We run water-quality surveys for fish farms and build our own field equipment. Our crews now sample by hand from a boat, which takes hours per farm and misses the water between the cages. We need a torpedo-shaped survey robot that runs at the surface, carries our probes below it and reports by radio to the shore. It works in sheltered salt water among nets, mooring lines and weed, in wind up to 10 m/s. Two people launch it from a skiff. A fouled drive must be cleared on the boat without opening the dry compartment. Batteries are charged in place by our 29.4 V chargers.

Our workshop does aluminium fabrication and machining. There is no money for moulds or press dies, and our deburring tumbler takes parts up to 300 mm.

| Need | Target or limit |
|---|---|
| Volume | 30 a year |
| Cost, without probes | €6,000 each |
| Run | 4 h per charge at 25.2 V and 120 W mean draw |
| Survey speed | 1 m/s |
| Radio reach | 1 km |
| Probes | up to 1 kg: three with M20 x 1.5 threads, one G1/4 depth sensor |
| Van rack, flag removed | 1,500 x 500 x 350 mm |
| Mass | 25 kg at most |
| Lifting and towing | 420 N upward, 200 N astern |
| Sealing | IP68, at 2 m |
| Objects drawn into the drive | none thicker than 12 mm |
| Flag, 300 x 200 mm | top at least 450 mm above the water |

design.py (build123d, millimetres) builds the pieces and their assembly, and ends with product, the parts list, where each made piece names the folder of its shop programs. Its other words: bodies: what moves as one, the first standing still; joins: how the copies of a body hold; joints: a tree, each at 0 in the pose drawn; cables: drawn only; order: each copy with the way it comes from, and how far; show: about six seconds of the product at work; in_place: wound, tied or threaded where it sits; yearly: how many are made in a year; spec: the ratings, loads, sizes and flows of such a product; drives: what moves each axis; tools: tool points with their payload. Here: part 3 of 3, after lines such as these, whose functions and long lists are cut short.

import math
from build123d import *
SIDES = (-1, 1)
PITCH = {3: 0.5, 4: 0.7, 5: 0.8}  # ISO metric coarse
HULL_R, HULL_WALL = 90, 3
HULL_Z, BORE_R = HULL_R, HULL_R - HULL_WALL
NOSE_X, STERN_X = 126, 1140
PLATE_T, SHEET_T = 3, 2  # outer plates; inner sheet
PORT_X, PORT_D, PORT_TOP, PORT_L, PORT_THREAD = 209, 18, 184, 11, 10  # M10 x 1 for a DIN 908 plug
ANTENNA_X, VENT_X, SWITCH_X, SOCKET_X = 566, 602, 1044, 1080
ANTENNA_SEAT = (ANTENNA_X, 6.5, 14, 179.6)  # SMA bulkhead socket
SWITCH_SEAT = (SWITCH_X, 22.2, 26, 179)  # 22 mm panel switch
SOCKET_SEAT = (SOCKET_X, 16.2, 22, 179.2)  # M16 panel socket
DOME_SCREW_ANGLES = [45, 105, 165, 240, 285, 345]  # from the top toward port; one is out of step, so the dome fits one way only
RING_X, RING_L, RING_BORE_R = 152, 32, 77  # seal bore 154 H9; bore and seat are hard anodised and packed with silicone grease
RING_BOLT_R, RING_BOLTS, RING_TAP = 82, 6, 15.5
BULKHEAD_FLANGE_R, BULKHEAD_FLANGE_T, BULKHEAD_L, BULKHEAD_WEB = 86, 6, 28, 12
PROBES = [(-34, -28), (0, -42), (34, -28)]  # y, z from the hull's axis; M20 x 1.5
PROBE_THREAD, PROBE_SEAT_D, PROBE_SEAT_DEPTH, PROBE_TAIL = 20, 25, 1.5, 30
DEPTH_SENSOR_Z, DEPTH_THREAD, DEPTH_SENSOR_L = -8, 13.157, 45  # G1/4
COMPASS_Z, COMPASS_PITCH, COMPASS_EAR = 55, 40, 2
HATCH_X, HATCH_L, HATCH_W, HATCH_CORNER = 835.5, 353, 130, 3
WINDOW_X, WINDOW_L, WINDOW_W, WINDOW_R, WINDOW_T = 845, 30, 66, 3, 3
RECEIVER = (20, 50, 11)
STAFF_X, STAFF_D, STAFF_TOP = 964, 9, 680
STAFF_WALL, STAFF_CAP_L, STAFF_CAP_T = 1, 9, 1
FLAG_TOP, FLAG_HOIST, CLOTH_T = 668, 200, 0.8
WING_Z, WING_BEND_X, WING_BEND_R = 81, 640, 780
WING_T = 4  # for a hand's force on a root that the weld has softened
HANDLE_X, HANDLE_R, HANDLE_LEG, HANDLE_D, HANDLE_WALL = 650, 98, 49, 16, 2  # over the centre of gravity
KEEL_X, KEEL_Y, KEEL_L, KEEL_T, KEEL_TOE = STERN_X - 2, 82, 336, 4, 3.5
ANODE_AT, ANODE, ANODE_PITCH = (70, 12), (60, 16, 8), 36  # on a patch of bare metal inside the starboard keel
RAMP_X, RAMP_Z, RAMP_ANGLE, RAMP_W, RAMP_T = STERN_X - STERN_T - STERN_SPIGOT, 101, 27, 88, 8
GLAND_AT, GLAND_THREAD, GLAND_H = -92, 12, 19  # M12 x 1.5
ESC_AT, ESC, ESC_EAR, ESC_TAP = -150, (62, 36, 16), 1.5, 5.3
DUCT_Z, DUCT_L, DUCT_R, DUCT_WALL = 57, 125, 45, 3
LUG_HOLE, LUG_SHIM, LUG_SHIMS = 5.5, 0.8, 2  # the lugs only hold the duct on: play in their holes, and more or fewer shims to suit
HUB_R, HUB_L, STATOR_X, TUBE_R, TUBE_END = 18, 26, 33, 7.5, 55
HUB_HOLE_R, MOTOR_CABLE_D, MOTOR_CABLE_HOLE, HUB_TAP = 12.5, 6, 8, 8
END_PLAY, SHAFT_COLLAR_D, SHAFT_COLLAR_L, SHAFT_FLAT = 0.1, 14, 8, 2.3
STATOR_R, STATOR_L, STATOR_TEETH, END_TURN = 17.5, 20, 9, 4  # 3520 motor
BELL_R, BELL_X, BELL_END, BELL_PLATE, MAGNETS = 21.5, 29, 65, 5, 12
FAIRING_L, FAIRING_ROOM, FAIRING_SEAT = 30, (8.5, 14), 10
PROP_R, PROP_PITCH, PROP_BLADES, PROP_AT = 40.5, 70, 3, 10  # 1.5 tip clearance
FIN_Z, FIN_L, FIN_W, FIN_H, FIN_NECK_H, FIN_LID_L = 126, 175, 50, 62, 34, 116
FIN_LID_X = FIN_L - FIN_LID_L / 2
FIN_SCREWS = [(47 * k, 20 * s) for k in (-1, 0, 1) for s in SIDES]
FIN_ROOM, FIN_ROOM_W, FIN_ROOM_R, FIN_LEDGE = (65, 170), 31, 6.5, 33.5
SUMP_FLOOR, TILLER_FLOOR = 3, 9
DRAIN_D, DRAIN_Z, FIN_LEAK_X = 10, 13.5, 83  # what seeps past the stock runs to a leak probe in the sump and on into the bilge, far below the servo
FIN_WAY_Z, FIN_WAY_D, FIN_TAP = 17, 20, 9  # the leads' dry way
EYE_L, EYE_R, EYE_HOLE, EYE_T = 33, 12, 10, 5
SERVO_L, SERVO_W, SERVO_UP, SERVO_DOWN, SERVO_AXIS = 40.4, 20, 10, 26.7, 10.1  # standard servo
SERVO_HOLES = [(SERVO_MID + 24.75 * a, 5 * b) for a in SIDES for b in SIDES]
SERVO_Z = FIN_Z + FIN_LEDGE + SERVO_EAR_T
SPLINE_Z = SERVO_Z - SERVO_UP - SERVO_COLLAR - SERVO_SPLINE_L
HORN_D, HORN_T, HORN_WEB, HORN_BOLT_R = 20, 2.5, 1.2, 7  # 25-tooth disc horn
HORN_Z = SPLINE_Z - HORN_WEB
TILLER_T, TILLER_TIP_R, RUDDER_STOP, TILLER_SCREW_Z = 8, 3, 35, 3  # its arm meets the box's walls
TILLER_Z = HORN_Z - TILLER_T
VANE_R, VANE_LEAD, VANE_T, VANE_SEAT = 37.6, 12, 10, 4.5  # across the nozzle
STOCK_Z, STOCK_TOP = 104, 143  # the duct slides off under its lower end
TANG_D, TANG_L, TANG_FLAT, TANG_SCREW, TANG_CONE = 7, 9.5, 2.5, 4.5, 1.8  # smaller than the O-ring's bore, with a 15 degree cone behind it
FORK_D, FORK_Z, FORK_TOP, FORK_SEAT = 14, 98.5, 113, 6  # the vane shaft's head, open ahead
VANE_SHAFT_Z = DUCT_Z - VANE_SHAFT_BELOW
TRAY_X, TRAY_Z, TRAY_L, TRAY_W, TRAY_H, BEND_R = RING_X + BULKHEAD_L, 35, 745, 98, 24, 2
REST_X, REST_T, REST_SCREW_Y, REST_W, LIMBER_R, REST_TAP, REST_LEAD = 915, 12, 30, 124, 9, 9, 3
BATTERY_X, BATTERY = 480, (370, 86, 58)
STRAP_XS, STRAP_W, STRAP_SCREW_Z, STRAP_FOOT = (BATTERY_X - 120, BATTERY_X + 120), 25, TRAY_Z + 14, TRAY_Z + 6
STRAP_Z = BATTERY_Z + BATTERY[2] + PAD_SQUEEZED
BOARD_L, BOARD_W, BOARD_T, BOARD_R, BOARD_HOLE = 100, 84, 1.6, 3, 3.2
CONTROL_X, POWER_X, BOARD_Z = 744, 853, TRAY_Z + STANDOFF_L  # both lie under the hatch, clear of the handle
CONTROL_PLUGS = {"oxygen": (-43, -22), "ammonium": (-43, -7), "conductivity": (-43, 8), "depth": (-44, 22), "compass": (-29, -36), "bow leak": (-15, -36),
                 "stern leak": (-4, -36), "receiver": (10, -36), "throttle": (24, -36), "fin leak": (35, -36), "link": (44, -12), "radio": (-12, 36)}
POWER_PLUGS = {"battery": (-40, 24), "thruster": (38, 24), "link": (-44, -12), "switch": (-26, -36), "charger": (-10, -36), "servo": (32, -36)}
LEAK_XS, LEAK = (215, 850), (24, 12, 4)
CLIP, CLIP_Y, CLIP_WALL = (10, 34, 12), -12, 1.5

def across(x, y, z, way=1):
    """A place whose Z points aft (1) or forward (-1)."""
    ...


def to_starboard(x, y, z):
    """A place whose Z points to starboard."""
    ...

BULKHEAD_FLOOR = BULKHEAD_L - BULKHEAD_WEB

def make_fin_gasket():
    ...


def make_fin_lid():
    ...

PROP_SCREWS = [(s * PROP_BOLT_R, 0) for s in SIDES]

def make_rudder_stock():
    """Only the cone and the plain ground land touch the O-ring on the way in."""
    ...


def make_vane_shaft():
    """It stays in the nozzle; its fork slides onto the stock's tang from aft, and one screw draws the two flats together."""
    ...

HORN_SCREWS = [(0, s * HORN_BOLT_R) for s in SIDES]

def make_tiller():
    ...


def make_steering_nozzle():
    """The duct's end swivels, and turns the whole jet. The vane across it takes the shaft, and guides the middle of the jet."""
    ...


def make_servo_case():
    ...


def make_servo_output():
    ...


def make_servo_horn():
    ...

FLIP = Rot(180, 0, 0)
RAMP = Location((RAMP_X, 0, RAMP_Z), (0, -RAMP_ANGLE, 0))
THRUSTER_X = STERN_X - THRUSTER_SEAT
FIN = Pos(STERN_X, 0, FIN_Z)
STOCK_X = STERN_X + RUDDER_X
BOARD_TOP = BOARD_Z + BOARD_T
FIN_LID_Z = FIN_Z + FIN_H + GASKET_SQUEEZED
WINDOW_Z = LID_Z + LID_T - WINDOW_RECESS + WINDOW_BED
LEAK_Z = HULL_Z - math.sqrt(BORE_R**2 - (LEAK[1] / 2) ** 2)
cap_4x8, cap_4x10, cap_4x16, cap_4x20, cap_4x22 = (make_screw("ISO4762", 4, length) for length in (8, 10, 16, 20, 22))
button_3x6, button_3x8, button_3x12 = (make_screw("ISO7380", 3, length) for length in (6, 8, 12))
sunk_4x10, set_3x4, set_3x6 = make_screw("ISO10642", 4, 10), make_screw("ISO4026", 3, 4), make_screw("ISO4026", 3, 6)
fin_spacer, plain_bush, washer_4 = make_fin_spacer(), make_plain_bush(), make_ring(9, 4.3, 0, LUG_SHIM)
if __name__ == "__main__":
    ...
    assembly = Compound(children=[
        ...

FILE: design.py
        Location((STOCK_X, 0, SERVO_Z)) * make_servo_case(),  # Servo case-1
        *[Location((STOCK_X + x, y, SERVO_Z)) * cap_4x10 for x, y in SERVO_HOLES],  # Servo screw
        Location((STOCK_X, 0, SPLINE_Z)) * make_servo_output(),  # Servo output-1
        Location((STOCK_X, 0, HORN_Z)) * make_servo_horn(),  # Servo horn-1
        Location((STOCK_X, 0, HORN_Z)) * FLIP * button_3x6,  # Horn screw-1
        Location((STOCK_X, 0, TILLER_Z), (0, 0, 180)) * make_tiller(),  # Tiller-1
        *[Location((STOCK_X + x, y, HORN_Z + HORN_T)) * button_3x8 for x, y in HORN_SCREWS],  # Tiller screw
        across(STOCK_X + SHAFT_FLAT + 6, 0, TILLER_Z + TILLER_SCREW_Z) * set_3x6,  # Stock screw-1
        Location((STOCK_X, 0, STOCK_Z)) * make_rudder_stock(),  # Rudder stock-1
        Location((STOCK_X, 0, VANE_SHAFT_Z)) * make_vane_shaft(),  # Vane shaft-1
        across(STOCK_X + FORK_SEAT, 0, STOCK_Z + TANG_SCREW) * button_3x8,  # Fork screw-1
        Location((STOCK_X, 0, DUCT_Z)) * make_steering_nozzle(),  # Steering nozzle-1
        to_starboard(STOCK_X, VANE_SEAT, DUCT_Z) * button_3x8,  # Vane screw-1
        FIN * Pos(FIN_LID_X, 0, FIN_H) * make_fin_gasket(),  # Fin gasket-1
        *[FIN * Pos(FIN_LID_X + x, y, FIN_H) * fin_spacer for x, y in FIN_SCREWS],  # Fin spacer
        Location((STERN_X + FIN_LID_X, 0, FIN_LID_Z)) * make_fin_lid(),  # Fin lid-1
        *[Location((STERN_X + FIN_LID_X + x, y, FIN_LID_Z + PLATE_T)) * button_3x12 for x, y in FIN_SCREWS],  # Fin screw
    ])


# ---- The product

YELLOW = "#f7a812 paint"
BAR, PLATE, STAINLESS = "aluminium 6061-T6", "aluminium 5052-H32", "stainless steel 316"
MOTOR = "flooded brushless outrunner motor 3520, 9 teeth, 12 magnets N35SH, epoxy-coated rotor, 24 V 250 W, 3500 rpm"
SERVO = "waterproof digital servo 40 x 20, metal gears, 7.4 V 4 A, 3.2 N m, programmable torque limit set to 1 N m, with 25-tooth disc horn"
SWITCH = "sealed push switch 22 mm, latching, 36 V 5 A, IP68"
SOCKET = "charging socket M16, 2 pins, 60 V 5 A, IP68, with cap"
SMA = "SMA bulkhead socket 50 ohm, IP68"


def made(name, material, finish, **more):
    return {name: {"folder": name.lower().replace(" ", "_"), "material": material, "finish": finish, **more}}


def bought(name, what, material, finish, grams, *threads):
    return {name: {"bought": what, "material": material, "finish": finish, "grams": grams, "threads": list(threads)}}


def screws(what, *names, finish="stainless steel"):
    return {name: {"bought": what, "material": STAINLESS, "finish": finish} for name in names}


def thread(male, d, pitch, z0, z1, x=0, y=0):
    return {"male": male, "d": d, "pitch": pitch, "from": [x, y, z0], "to": [x, y, z1]}


def copies(name, last, first=1):
    return [f"{name}-{k}" for k in range(first, last + 1)]


def put(what, way=None, travel=40):
    return {"put": what if isinstance(what, list) else [what], **({"from": list(way), "travel": travel} if way else {})}


def through_hatch(what, x, drop):
    """From its place under the deck: down, along to the hatch and out."""
    return {"put": [what], "path": [[0, 0, -drop], [HATCH_X - x, 0, 0], [0, 0, 120]]}


def radially(name):
    return [put(f"{name}-{k + 1}", (0, -math.sin(math.radians(a)), math.cos(math.radians(a))), 20) for k, a in enumerate(DOME_SCREW_ANGLES)]


def cable(d, finish, *corners):
    """A cable on the hull through these corners, each rounded to a radius of three and a half diameters where there is room."""
    points = [Vector(p) for p in corners]
    ways = [(b - a).normalized() for a, b in zip(points, points[1:])]
    through = [(points[0], ways[0])]
    for k, corner in enumerate(points[1:-1]):
        room = min((corner - points[k]).length, (points[k + 2] - corner).length) / 2 - 0.1
        back = min(3.5 * d * max(math.tan(math.radians(ways[k].get_angle(ways[k + 1])) / 2), 0.5), room)
        through += [(corner - ways[k] * back, ways[k]), (corner + ways[k + 1] * back, ways[k + 1])]
    through.append((points[-1], ways[-1]))
    return {"d": d, "finish": finish, "through": [["hull", [round(v, 2) for v in p], [round(v, 3) for v in way]] for p, way in through]}


def plug(board, name, z=BOARD_TOP + 1):
    x0, plugs = {"control": (CONTROL_X, CONTROL_PLUGS), "power": (POWER_X, POWER_PLUGS)}[board]
    return (x0 + plugs[name][0], plugs[name][1], z)


def down_to(board, name, z):
    return plug(board, name, z), plug(board, name)


def up_from(board, name, z):
    return down_to(board, name, z)[::-1]


def on_ramp(x, y, z):
    return (RAMP * Pos(x, y, RAMP_T + z)).position


def over_battery(start, lane, name, d=4):
    """From the bulkhead through both clips to the control board."""
    x, y, z = BATTERY_X - BATTERY[0] / 2 - 34 - 7 * lane, CLIP_Y + 6 * lane, STRAP_Z + SHEET_T + CLIP[2] / 2
    return cable(d, "grey rubber", start, (x, *start[1:]), (x + 12, y, z), (STRAP_XS[1] + 40, y, z), *down_to("control", name, z))


def from_bilge(x, lane, name):
    """Along the floor under the sled, through the limber hole, up behind the tray and forward to the control board."""
    y, z, turn = -60 - 4 * lane, 75 + 4 * lane, TRAY_X + TRAY_L + 3 + 3 * lane
    return cable(2, "blue rubber", (x + LEAK[0] / 2, 0, LEAK_Z + LEAK[2] / 2), (x + 40, 0, 7 + 3 * lane), (turn, 0, 7 + 3 * lane), (turn, y + 10, 28 + 6 * lane), (turn, y, z),
                 (plug("control", name)[0], y, z), *down_to("control", name, z))


AFT, FORE, TOP, BELOW, STARBOARD, PORT = (1, 0, 0), (-1, 0, 0), (0, 0, 1), (0, 0, -1), (0, 1, 0), (0, -1, 0)
OFF_RAMP = (-math.sin(math.radians(RAMP_ANGLE)), 0, math.cos(math.radians(RAMP_ANGLE)))
OFF_KEEL = (-math.sin(math.radians(KEEL_TOE)), math.cos(math.radians(KEEL_TOE)), 0)
UNDER_HANDLE = [[0, 0, 3], [45, 0, 0], [0, 0, 120]]
PROBE_NAMES = ["Oxygen probe-1", "Ammonium probe-1", "Conductivity probe-1"]
PROBE_END = RING_X + BULKHEAD_FLOOR + PROBE_TAIL

MOTOR_LEAD_Z, WAY_Z, SERVO_LEAD_Y = DUCT_Z - HUB_HOLE_R, FIN_Z + FIN_WAY_Z, (SERVO_W + FIN_ROOM_W) / 4

product = {
    "name": "Marine ranching survey robot",
    "yearly": 30,
    "pieces": {
        **{k: v for name in ("Hull tube", "Nose ring", "Port boss", "Vent boss", "Hatch frame", "Stern plate", "Handle", "Fin box", "Staff socket", "Staff", "Duct", "Sled rail")
           for k, v in made(name, BAR, YELLOW).items()},
        **{k: v for name in ("Intake ramp", "Intake cheek", "Tray rest", "Starboard wing", "Port wing", "Starboard keel", "Port keel", "Towing eye", "Side tab",
                             "Hatch lid", "Fin lid", "Duct saddle", "Duct lug", "Duct grille") for k, v in made(name, PLATE, YELLOW).items()},
        **made("Grate lug", PLATE, YELLOW, folder="duct_lug"),
        **made("Intake grate", "PA12", YELLOW),
        **made("Wing float", "foam", "#f7a812 foam"),
        **made("Float plate", STAINLESS, YELLOW),
        **made("Nose dome", "PA12", "#7d1418 paint"),
        **made("Nose bulkhead", BAR, "anodised aluminium"),
        **made("Hatch gasket", "foam", "#4a1410 foam"),
        **made("Fin gasket", "silicone", "#4a1410 rubber"),
        **made("Fin spacer", STAINLESS, "stainless steel"),
        **made("Receiver window", "ABS", "black plastic"),
        **made("Thruster frame", BAR, "black anodised aluminium"),
        **made("Bush", "acetal (POM)", "white plastic"),
        **made("Plain bush", "acetal (POM)", "white plastic"),
        **made("Shaft collar", STAINLESS, "stainless steel"),
        **made("Hub fairing", "PA12", "black plastic"),
        **made("Propeller", "PA12", "black plastic"),
        **made("Rudder sleeve", STAINLESS, "stainless steel"),
        **made("Rudder stock", STAINLESS, "stainless steel"),
        **made("Vane shaft", STAINLESS, "stainless steel"),
        **made("Tiller", BAR, "aluminium"),
        **made("Steering nozzle", "PA12", YELLOW),
        **made("Tray", PLATE, "aluminium"),
        **made("Battery strap", PLATE, "aluminium"),
        **made("Battery stop", PLATE, "aluminium"),
        **made("Sled runner", "acetal (POM)", "white plastic"),
        **made("Battery mat", "foam", "black foam"),
        **made("Battery pad", "foam", "black foam"),
        **made("Ballast bar", "mild steel S235", "zinc steel"),
        **made("Control board", "FR4", "green"),
        **made("Power board", "FR4", "green"),
        **bought("Motor stator", MOTOR, "electrical steel and copper, potted", "copper", 110),
        **bought("Motor rotor", MOTOR, "stainless steel 430", "black paint", 140, *[thread(False, 3, PITCH[3], BELL_END, BELL_END - BELL_PLATE, y=y) for y, _ in PROP_SCREWS]),
        **bought("Servo case", SERVO, "PA6-GF30", "black plastic", 63.8),
        **bought("Servo output", SERVO, "brass", "brass", 1.2, thread(False, 3, PITCH[3], 0, 6)),
        **bought("Servo horn", SERVO, "aluminium", "red anodised aluminium", 2),
        **bought("Speed controller", "brushless speed controller, reversible, sensorless, 12 to 34 V, 30 A", "aluminium", "blue anodised aluminium", 90),
        **bought("Battery", "lithium-ion battery pack 7S8P of 3 Ah cells, 25.2 V 24 Ah, with protection board that cuts charge and discharge by its own thermistor", "lithium cells in PVC", "blue plastic", 3200),
        **{k: v for name, what in (("Oxygen probe", "dissolved oxygen sensor 0 to 20 mg/L"), ("Ammonium probe", "ammonium and pH sensor"), ("Conductivity probe", "conductivity and temperature sensor"))
           for k, v in bought(name, f"{what}, RS-485, 12 to 30 V, M20 x 1.5", STAINLESS, "stainless steel", 250, thread(True, PROBE_THREAD, 1.5, 0, -BULKHEAD_WEB - 2)).items()},
        **bought("Relief valve", "pressure relief valve M20 x 1.5, opens at 0.3 bar, reseals, IP68", "aluminium", "black anodised aluminium", 30, thread(True, PROBE_THREAD, 1.5, 0, -BULKHEAD_WEB - 2)),
        **bought("Pull handle", "bridge handle, 94 mm centres", "PA6-GF30", "black plastic", 38),
        **bought("Window sealant", "polyurethane marine sealant, 45 Shore A", "rubber", "black rubber", 3),
        **bought("Staff cap", "vinyl end cap 9 mm", "rubber", "grey rubber", 0.4),
        **bought("Hatch O-ring", "O-ring 260 x 3, silicone, 50 Shore A", "silicone", "#4a1410 rubber", 6.8),
        **bought("Depth sensor", "pressure sensor 0 to 6 bar, 5 V, G1/4 with face seal", STAINLESS, "stainless steel", 60, thread(True, DEPTH_THREAD, 1.337, 0, -BULKHEAD_WEB)),
        **bought("Compass", "tilt-compensated compass sensor module, I2C, 3.3 V", "ABS", "black plastic", 15),
        **bought("Satellite receiver", "GNSS receiver module with patch antenna, 5 V", "ABS", "grey plastic", 20),
        **bought("Leak probe", "leak sensor, self-adhesive", "FR4", "blue plastic", 2),
        **bought("Cable clip", "nylon wire saddle, self-adhesive", "PA6", "white plastic", 1.5),
        **bought("Cable gland", "nylon cable gland M12 x 1.5, cable 3 to 6.5 mm, IP68", "PA6", "black plastic", 4, thread(True, GLAND_THREAD, 1.5, 0, -6)),
        **bought("Cable bushing", "silicone cable bushing 6 x 8 x 27", "silicone", "black rubber", 0.7),
        **bought("Deck switch", SWITCH, "stainless steel 304", "blackened steel", 34, thread(True, 22, 1, 0, -16)),
        **bought("Switch nut", SWITCH, "brass", "nickel", 5, thread(False, 22, 1, 0, -3)),
        **bought("Charging socket", SOCKET, "PA6", "black plastic", 10, thread(True, 16, 1, 0, -14), thread(True, 14, 1, 12, 3)),
        **bought("Socket nut", SOCKET, "PA6", "black plastic", 1, thread(False, 16, 1, 0, -3)),
        **bought("Socket cap", SOCKET, "PA6", "#3a3858 plastic", 3, thread(False, 14, 1, 0, 10)),
        **bought("Antenna socket", SMA, "brass", "nickel", 5, thread(True, 6.35, 0.706, 0, -9), thread(True, 6.35, 0.706, 8, 1.5)),
        **bought("Antenna nut", SMA, "brass", "nickel", 0.6, thread(False, 6.35, 0.706, 0, -3)),
        **bought("Whip antenna", "whip antenna 110 mm, SMA, 50 ohm", "TPU", "black plastic", 10, thread(False, 6.35, 0.706, 0, 7.5)),
        **bought("Port plug", "screw plug DIN908 M10x1, stainless, hexagon socket 5", STAINLESS, YELLOW, 7.3, thread(True, PORT_THREAD, 1, 0, -8)),
        **bought("Plug washer", "flat sealing ring DIN 7603 10 x 14 x 1, nylon", "PA6", YELLOW, 0.1),
        **bought("Anode", "zinc anode 60 x 16 x 8, two M4 inserts", "zinc", "zinc", 50, *[thread(False, 4, PITCH[4], 0, ANODE[2], x=s * ANODE_PITCH / 2) for s in SIDES]),
        **bought("Nose anode", "zinc button anode 25 x 10, for an M4 screw", "zinc", "zinc", 34),
        **bought("Flag", "marker flag 300 x 200 with sleeve", "fabric", "#d81e1e fabric", 8),
        "Vent washer": {"bought": "NYLON M5", "finish": YELLOW},
        "Lug shim": {"bought": "NYLON M4"},
        "Lug washer": {"bought": "ISO7089 M4", "material": STAINLESS, "finish": "stainless steel"},
        **{name: {"bought": "BEARING 686", "material": "zirconia ceramic", "finish": "white plastic"} for name in ("Bearing outer ring", "Bearing inner ring")},
        "Dome insert": {"bought": "INSERT M4x6"},
        "Clinch nut": {"bought": "CLINCH M4"},
        "Standoff": {"bought": "STANDOFF M3x10"},
        **{name: {"bought": f"ORING {size}", "material": "rubber NBR"}
           for name, size in (("Nose O-ring", "148x3.53"), ("Probe O-ring", "20x2"), ("Sleeve O-ring", "16x2"), ("Stock O-ring", "8x2"),
                              ("Antenna O-ring", "8x1"), ("Switch O-ring", "22x1"), ("Socket O-ring", "17x1"), ("Gland O-ring", "12x1"), ("Sensor O-ring", "14x1"))},
        # Screws are A4; those on the propeller, the steering, the duct and the sled take medium thread locker, which seals their threads.
        # Every other stainless thread in aluminium, and the underside of its head, is set in anti-corrosion jointing compound;
        # the nose anode's and the bulkhead's screws go into bare threads with conductive zinc paste, and so bond anode, bulkhead and hull.
        **screws("ISO4762 M3x6", "Board screw", "Controller screw"),
        **screws("ISO4762 M3x8", "Compass screw"),
        **screws("ISO4762 M3x12", "Propeller screw"),
        **screws("ISO4762 M3x16", "Fairing screw"),
        **screws("ISO4762 M4x8", "Tray screw"),
        **screws("ISO4762 M4x10", "Servo screw", "Grate screw"),
        **screws("ISO4762 M4x16", "Pull screw", "Nose anode screw"),
        **screws("ISO4762 M4x20", "Bulkhead screw"),
        **screws("ISO4762 M4x22", "Frame screw"),
        **screws("ISO7380 M3x6", "Horn screw"),
        **screws("ISO7380 M3x8", "Tiller screw", "Vane screw", "Fork screw", "Runner screw"),
        **screws("ISO7380 M3x12", "Fin screw"),
        **screws("ISO7380 M4x6", "Strap screw", "Stop screw"),
        **screws("ISO7380 M4x10", "Anode screw", "Float screw"),
        **screws("ISO7380 M4x12", "Lug screw"),
        **screws("ISO7380 M4x16", "Hatch screw"),
        **screws("ISO7380 M5x10", "Ballast screw", "Vent screw"),
        **screws("ISO10642 M4x10", "Dome screw", finish=YELLOW),
        **screws("ISO4026 M3x4", "Collar screw", "Staff screw"),
        **screws("ISO4026 M3x6", "Stock screw"),
    },
    "bodies": {
        "hull": ["Hull tube-1"],
        "propeller": ["Motor rotor-1", *copies("Bearing inner ring", 2), "Shaft collar-1", "Collar screw-1", "Propeller-1", *copies("Propeller screw", 2)],
        "rudder": ["Servo output-1", "Servo horn-1", "Horn screw-1", "Tiller-1", *copies("Tiller screw", 2), "Stock screw-1", "Rudder stock-1",
                   "Vane shaft-1", "Fork screw-1", "Steering nozzle-1", "Vane screw-1"],
    },
    "joins": [  # all welds are TIG; those on the hull's skin are laid from outside, run all round and are watertight
        *[[name, "Hull tube-1", "weld"] for name in ("Nose ring-1", "Port boss-1", "Vent boss-1", "Hatch frame-1", "Stern plate-1", "Tray rest-1", "Intake ramp-1", *copies("Intake cheek", 2),
                                                     "Starboard wing-1", "Port wing-1", "Starboard keel-1", "Port keel-1")],
        *[[name, "Stern plate-1", "weld"] for name in ("Intake ramp-1", *copies("Intake cheek", 2), "Fin box-1", *copies("Side tab", 2))],
        *[[name, "Intake ramp-1", "weld"] for name in copies("Intake cheek", 2)],
        *[[rail, name, "weld"] for rail in copies("Sled rail", 2) for name in ("Nose ring-1", "Tray rest-1")],
        *[[f"Grate lug-{k + n}", f"Intake cheek-{k}", "weld"] for k in (1, 2) for n in (0, 2)],
        *[["Handle-1", name, "weld"] for name in ("Starboard wing-1", "Port wing-1", "Hull tube-1")],
        ["Towing eye-1", "Fin box-1", "weld"],
        *[[name, "Duct-1", "weld"] for name in ("Duct saddle-1", "Duct grille-1", *copies("Duct lug", 2))],
        ["Staff socket-1", "Hatch lid-1", "weld"],
        *[["Window sealant-1", name, "glue"] for name in ("Hatch lid-1", "Receiver window-1")],
        ["Satellite receiver-1", "Receiver window-1", "glue"],
        ["Wing float-1", "Port wing-1", "glue"],
        ["Wing float-2", "Starboard wing-1", "glue"],
        ["Cable bushing-1", "Thruster frame-1", "glue"],
        ["Motor stator-1", "Thruster frame-1", "glue"],  # retaining compound
        *[[name, "Thruster frame-1", "glue"] for name in copies("Bearing outer ring", 2)],  # a slip fit, as ceramic rings ask
        *[[name, "Rudder sleeve-1", "press"] for name in (*copies("Plain bush", 2), "Bush-1")],
        *[[name, "Nose dome-1", "press"] for name in copies("Dome insert", 6)],  # knurled inserts, melted in
        *[[name, "Tray-1", "press"] for name in copies("Clinch nut", 8) + copies("Standoff", 8)],  # clinched: the sheet flows into their undercuts
        *[[name, "Tray-1", "glue"] for name in copies("Battery mat", 2)],
        *[[f"Battery pad-{k + n}", f"Battery strap-{k}", "glue"] for k in (1, 2) for n in (0, 2, 4)],
        *[[f"Cable clip-{k}", f"Battery strap-{k}", "glue"] for k in (1, 2)],
        *[[name, "Hull tube-1", "glue"] for name in copies("Leak probe", 2)],
        ["Leak probe-3", "Fin box-1", "glue"],
        ["Hatch gasket-1", "Hatch frame-1", "glue"],  # self-adhesive
        ["Staff cap-1", "Staff-1", "press"],
        ["Flag-1", "Staff-1", "glue"],  # its sleeve is lashed to the staff with twine
    ],
    "joints": [
        {"name": "propeller", "type": "hinge", "on": "hull", "moves": "propeller", "at": [THRUSTER_X + BELL_END + PROP_AT, 0, DUCT_Z], "axis": [1, 0, 0]},
        {"name": "rudder", "type": "hinge", "on": "hull", "moves": "rudder", "at": [STOCK_X, 0, DUCT_Z], "axis": [0, 0, 1], "range": [-30, 30]},
    ],
    "drives": [
        {"joint": "propeller", "by": ["Motor stator-1", "Motor rotor-1"], "rated": 0.4, "peak": 0.8, "speed": 21000},
        {"joint": "rudder", "by": ["Servo case-1", "Servo output-1"], "rated": 1, "peak": 1, "speed": 460},  # by its torque limit
    ],
    "tools": [{"on": "Nose bulkhead-1", "at": [HULL_R, 0, HULL_Z], "payload_kg": 1}],  # the probes
    # Rails, each with its own fuse on the battery's 25.2 V: thruster 12 A, 15 A fuse, through the main relay and a shunt; switched, 3 A fuse, through the deck switch;
    #   charger 29.4 V, 3 A, 5 A fuse and a diode. Servo 7.4 V, 4 A and logic 5 V, 1 A from converters on the switched rail; 3.3 V, 0.3 A on the control board.
    # Thruster: speed controller, fed by the power board's XT60 plug, pulsed by the control board; three-core lead through the gland. No brake or encoder.
    #   Its capacitors are charged through 22 ohm from the switched rail, and the relay closes only when they read within 2 V of the battery.
    #   The control board holds the shunt's current to 11 A and reports a fouled propeller; if the fuse blows, radio, receiver and servo stay on.
    # Servo: 7.4 V and pulse from the power board's servo plug, through the fin's neck. Its own potentiometer closes the loop, and its torque limit is set to 1 N m.
    # Stop: the deck switch feeds the relay's coil, the precharge and both converters; the control board also drops the relay on a leak, a lost link or the shore's stop button.
    #   It closes the relay only while the conductivity probe reads water, so the propeller cannot turn when the robot is lifted out.
    #   A thruster rail that stays up with the relay off is a welded contact: the control board gives no throttle and reports it.
    # Probes: switched rail and RS-485 behind a TVS array, Micro-Fit plugs; compass: 3.3 V and I2C, PH plug; receiver: 5 V and serial, XH plug; depth sensor and three leak probes: inputs.
    #   No lead fits a socket with another supply.
    "cables": [
        cable(7, "red rubber", (BATTERY_X + BATTERY[0] / 2, 30, 92), *down_to("power", "battery", 92)),
        cable(7, "red rubber", *up_from("power", "thruster", 105), on_ramp(ESC_AT - 22, 10, 88), on_ramp(ESC_AT - 22, 10, ESC[2])),
        cable(MOTOR_CABLE_D, "black rubber", on_ramp(ESC_AT + 20, 0, ESC[2]), on_ramp(ESC_AT + 20, 0, 60), on_ramp(GLAND_AT, 0, 60), on_ramp(GLAND_AT, 0, -24.5),
              (THRUSTER_X - FAIRING_L, 0, MOTOR_LEAD_Z), (THRUSTER_X + STATOR_X - END_TURN, 0, MOTOR_LEAD_Z)),
        cable(2.5, "white rubber", *up_from("control", "throttle", 88), (POWER_X - BOARD_L / 2, -50, 88), (REST_X, -50, 88), on_ramp(ESC_AT - 22, -10, 55), on_ramp(ESC_AT - 22, -10, ESC[2])),
        cable(3, "orange rubber", *up_from("power", "servo", WAY_Z), (1085, -36, WAY_Z), (1112, 3, WAY_Z), (STOCK_X - 60, 3, WAY_Z), (STOCK_X - 48, SERVO_LEAD_Y, 170),
              (STOCK_X + 28, SERVO_LEAD_Y, 170), (STOCK_X + 28, 0, 184), (STOCK_X + SERVO_AXIS, 0, 184)),
        cable(4, "black rubber", *up_from("power", "switch", 112), (POWER_X + 10, -14, 112), (SWITCH_X - 25, -14, 112), (SWITCH_X, 0, 112), (SWITCH_X, 0, SWITCH_SEAT[3] - 37)),
        cable(5, "red rubber", *up_from("power", "charger", 125), (POWER_X + 30, -26, 125), (1030, -26, 125), (SOCKET_X, 0, 122), (SOCKET_X, 0, SOCKET_SEAT[3] - 20)),
        cable(3, "grey rubber", *up_from("control", "link", 80), *down_to("power", "link", 80)),
        cable(2, "black rubber", *up_from("control", "radio", 145), (ANTENNA_X, 0, 145), (ANTENNA_X, 0, ANTENNA_SEAT[3] - 14)),
        cable(3, "grey rubber", *up_from("control", "receiver", 152), (900, -25, 152), (900, 15, 152), (WINDOW_X, 15, 152), (WINDOW_X, 15, WINDOW_Z - RECEIVER[2])),
        over_battery((TRAY_X + 10, 0, HULL_Z + COMPASS_Z), -2, "compass", 3),
        *[over_battery((PROBE_END, y, HULL_Z + z), lane, name) for (y, z), lane, name in zip(PROBES, (-1, 0, 1), ("oxygen", "ammonium", "conductivity"))],
        over_battery((TRAY_X + DEPTH_SENSOR_L, 0, HULL_Z + DEPTH_SENSOR_Z), 2, "depth"),
        from_bilge(LEAK_XS[0], 1, "bow leak"),
        from_bilge(LEAK_XS[1], 0, "stern leak"),
        cable(2, "blue rubber", (STERN_X + FIN_LEAK_X + 8, -3, FIN_Z + SUMP_FLOOR + LEAK[2]), (STERN_X + FIN_LEAK_X - 6, -3, WAY_Z), (1114, -3, WAY_Z), (1087, -42, WAY_Z),
              (POWER_X - BOARD_L / 2, -42, WAY_Z), *down_to("control", "fin leak", WAY_Z)),
        cable(1.5, "black rubber", (SOCKET_X + 9.5, 0, 194), (SOCKET_X + 20, 0, 194), (SOCKET_X + 20, 0, 181.5), (SOCKET_X + 10, 0, 181.5)),  # the cap's lanyard
        cable(2, "white rubber", (STAFF_X + STAFF_D / 2 + STAFF_CAP_T, -1, STAFF_TOP - 3), (STAFF_X + 12, -3, STAFF_TOP - 3), (STAFF_X + 11, -5, FLAG_TOP + 2)),  # the flag's tie
    ],
    # The hatch's land and groove, the bosses' faces, the seats of bulkhead, thruster, sleeve and servo, and the threads are cut on the welded hull before the handle goes on;
    # then it is leak tested, its bow end is hard anodised, and it is painted
    "order": [
        put("Hull tube-1"),
        {"group": "cradle", "steps": [put("Nose ring-1"), put(copies("Sled rail", 2), AFT), put("Tray rest-1", AFT)]},
        put("@cradle", FORE, 780), put("Hatch frame-1", TOP), put(["Port boss-1", "Vent boss-1"], TOP),
        {"group": "stern", "steps": [put("Stern plate-1"), put("Intake ramp-1", FORE), put(copies("Intake cheek", 2), FORE), put("Fin box-1", AFT), put("Towing eye-1", AFT),
                                     put(copies("Side tab", 2), AFT)]},
        put("@stern", AFT, 240), put(copies("Grate lug", 4), BELOW),
        put("Starboard keel-1", BELOW), put("Port keel-1", BELOW), put("Starboard wing-1", STARBOARD), put("Port wing-1", PORT), put("Handle-1", TOP, 120),
        put(copies("Float plate", 2), BELOW), put(copies("Float screw", 6), BELOW), put(copies("Wing float", 2), TOP),
        put(["Antenna O-ring-1", "Switch O-ring-1", "Socket O-ring-1"], TOP),
        put("Antenna socket-1", TOP), through_hatch("Antenna nut-1", ANTENNA_X, 20), put("Vent washer-1", TOP), put("Vent screw-1", TOP),
        put("Deck switch-1", TOP, 60), through_hatch("Switch nut-1", SWITCH_X, 40), put("Charging socket-1", TOP), through_hatch("Socket nut-1", SOCKET_X, 40),
        {"put": ["Leak probe-1"], "path": [[0, 0, 40], [-160, 0, 0]]}, put("Leak probe-2", TOP, 220),
        *[{"put": [name], "path": [[60 * v for v in OFF_RAMP], [-60, 0, 0], [0, 0, 120]]} for name in ("Gland O-ring-1", "Cable gland-1")],
        put("Speed controller-1", OFF_RAMP, 220), put(copies("Controller screw", 4), OFF_RAMP, 220),
        {"group": "thruster", "steps": [put("Thruster frame-1"), *[put([f"Bearing outer ring-{k}", f"Bearing inner ring-{k}"], way) for k, way in ((1, FORE), (2, AFT))],
                                        put("Cable bushing-1", FORE), put("Motor stator-1", AFT), put("Motor rotor-1", AFT, 90),
                                        put("Shaft collar-1", FORE), put("Collar screw-1", TOP), put("Hub fairing-1", FORE), put(copies("Fairing screw", 2), FORE)]},
        put("@thruster", AFT, 280), put(copies("Frame screw", 4), AFT, 240), put("Propeller-1", AFT, 200), put(copies("Propeller screw", 2), AFT, 200),
        put("Intake grate-1", BELOW), put(copies("Grate screw", 4), BELOW),
        {"group": "sleeve", "steps": [put("Rudder sleeve-1"), *[put(name, TOP) for name in ("Plain bush-1", "Stock O-ring-1", "Plain bush-2", "Stock O-ring-2", "Bush-1", "Sleeve O-ring-1")]]},
        put("@sleeve", BELOW, 30), put("Leak probe-3", TOP, 80),
        {"group": "tiller", "steps": [put("Tiller-1"), put("Servo horn-1", TOP), put(copies("Tiller screw", 2), TOP)]},
        {"group": "steering", "steps": [put(["Servo case-1", "Servo output-1"]), put("@tiller", BELOW), put("Horn screw-1", BELOW), put("Rudder stock-1", BELOW), put("Stock screw-1", AFT)]},
        put("@steering", TOP, 170), put(copies("Servo screw", 4), TOP, 60),
        put("Fin gasket-1", TOP), put(copies("Fin spacer", 6), TOP), put("Fin lid-1", TOP), put(copies("Fin screw", 6), TOP),
        # The fork screw frees the nozzle, and two lug screws the duct: all are outside, and lay the propeller bare
        {"group": "duct", "steps": [put("Duct saddle-1"), put("Duct-1", BELOW), put("Duct grille-1", FORE, 120), put("Duct lug-1", PORT), put("Duct lug-2", STARBOARD)]},
        put("@duct", AFT, 240), *[put(f"Lug shim-{k + 1}", (PORT, STARBOARD)[k % 2], 20) for k in range(2 * LUG_SHIMS)],
        put(copies("Lug washer", 2), BELOW, 20), put(copies("Lug screw", 2), BELOW, 20),
        {"group": "nozzle", "steps": [put("Steering nozzle-1"), put("Vane shaft-1", TOP, 90), put("Vane screw-1", STARBOARD, 50)]},
        put("@nozzle", AFT, 120), put("Fork screw-1", AFT, 60),
        {"group": "tray", "steps": [put("Tray-1"), put(["Clinch nut-1", "Clinch nut-3"], STARBOARD, 20), put(["Clinch nut-2", "Clinch nut-4"], PORT, 20), put(copies("Clinch nut", 8, 5), BELOW),
                                    put(copies("Standoff", 8), BELOW), put(copies("Sled runner", 2), BELOW), put(copies("Runner screw", 6), TOP),
                                    put(copies("Ballast bar", 4), BELOW), put(copies("Ballast screw", 8), TOP)]},
        {"group": "pack", "steps": [put(copies("Battery strap", 2)), put(copies("Battery pad", 6), BELOW, 100), put(copies("Cable clip", 2), TOP), put("Battery-1", BELOW, 100)]},
        {"group": "sled", "steps": [
            put("Nose bulkhead-1"), put("Nose O-ring-1", AFT), put("Nose O-ring-2", AFT), put(copies("Probe O-ring", 4), FORE), put(PROBE_NAMES, FORE, 80), put("Relief valve-1", FORE),
            put("Pull handle-1", FORE), put(copies("Pull screw", 2), FORE, 60), put("Nose anode-1", FORE), put("Nose anode screw-1", FORE),
            put("Sensor O-ring-1", AFT), put("Depth sensor-1", AFT), put("Compass-1", AFT), put(copies("Compass screw", 2), AFT),
            put("@tray", AFT), put(copies("Tray screw", 6), AFT),
            put(copies("Battery stop", 2), TOP), put(copies("Stop screw", 4), TOP), put(copies("Battery mat", 2), TOP), put("@pack", TOP, 100),
            put(["Strap screw-1", "Strap screw-3"], PORT), put(["Strap screw-2", "Strap screw-4"], STARBOARD),
            put(["Control board-1", "Power board-1"], TOP), put(copies("Board screw", 8), TOP)]},
        put("@sled", FORE, 830), put(copies("Bulkhead screw", RING_BOLTS), FORE, 60), put(copies("Tray screw", 8, 7), TOP, 180),
        {"group": "dome", "steps": [put("Nose dome-1"), *radially("Dome insert")]},
        put("@dome", FORE, 100), *radially("Dome screw"),
        {"put": ["Hatch gasket-1"], "path": UNDER_HANDLE}, {"put": ["Hatch O-ring-1"], "path": UNDER_HANDLE},
        {"group": "lid", "steps": [put("Hatch lid-1"), put("Staff socket-1", TOP), {"put": ["Window sealant-1"], "in_place": "poured"}, put("Receiver window-1", TOP), put("Satellite receiver-1", BELOW)]},
        {"put": ["@lid"], "path": UNDER_HANDLE}, put(copies("Hatch screw", 8), TOP, 80),
        put("Plug washer-1", TOP), put("Port plug-1", TOP), put("Socket cap-1", TOP), put("Whip antenna-1", TOP),
        put("Staff-1", TOP), put("Staff screw-1", STARBOARD), put("Flag-1", TOP, 380), put("Staff cap-1", TOP), put("Anode-1", BELOW), put(copies("Anode screw", 2), OFF_KEEL),
    ],
    "show": [
        {"move": {"propeller": 1080}, "seconds": 1.5, "steady": True},
        {"move": {"propeller": 1800, "rudder": 30}, "seconds": 1, "steady": True},
        {"move": {"propeller": 3240, "rudder": -30}, "seconds": 2, "steady": True},
        {"move": {"propeller": 3960, "rudder": 0}, "seconds": 1, "steady": True},
        {"move": {"propeller": 3600}, "seconds": 1},
    ],
    "spec": {
        "grams": 21000,
        "size": [STERN_X + FIN_L + EYE_L + EYE_R, None, STAFF_TOP],
        "volts": 25.2, "watts": 120, "run_hours": 4, "ip": 68,  # mean draw on a survey; 350 W with both drives at their limits
        "mates": [["Nose bulkhead-1", "G1/4"]],
        "loads": [{"on": "Handle-1", "newtons": 420, "way": [0, 0, 1], "at": [HANDLE_X, 0, WING_Z + WING_T + HANDLE_LEG + HANDLE_R]},
                  {"on": "Towing eye-1", "newtons": 200, "way": [1, 0, 0], "at": [STERN_X + FIN_L + EYE_L, 0, FIN_Z]},
                  {"on": "Propeller-1", "newtons": 40, "way": [-1, 0, 0], "at": [THRUSTER_X + BELL_END + PROP_AT, 0, DUCT_Z]},
                  {"on": "Steering nozzle-1", "newtons": 20, "way": [0, 1, 0], "at": [STOCK_X, 0, DUCT_Z]}],
    },
}
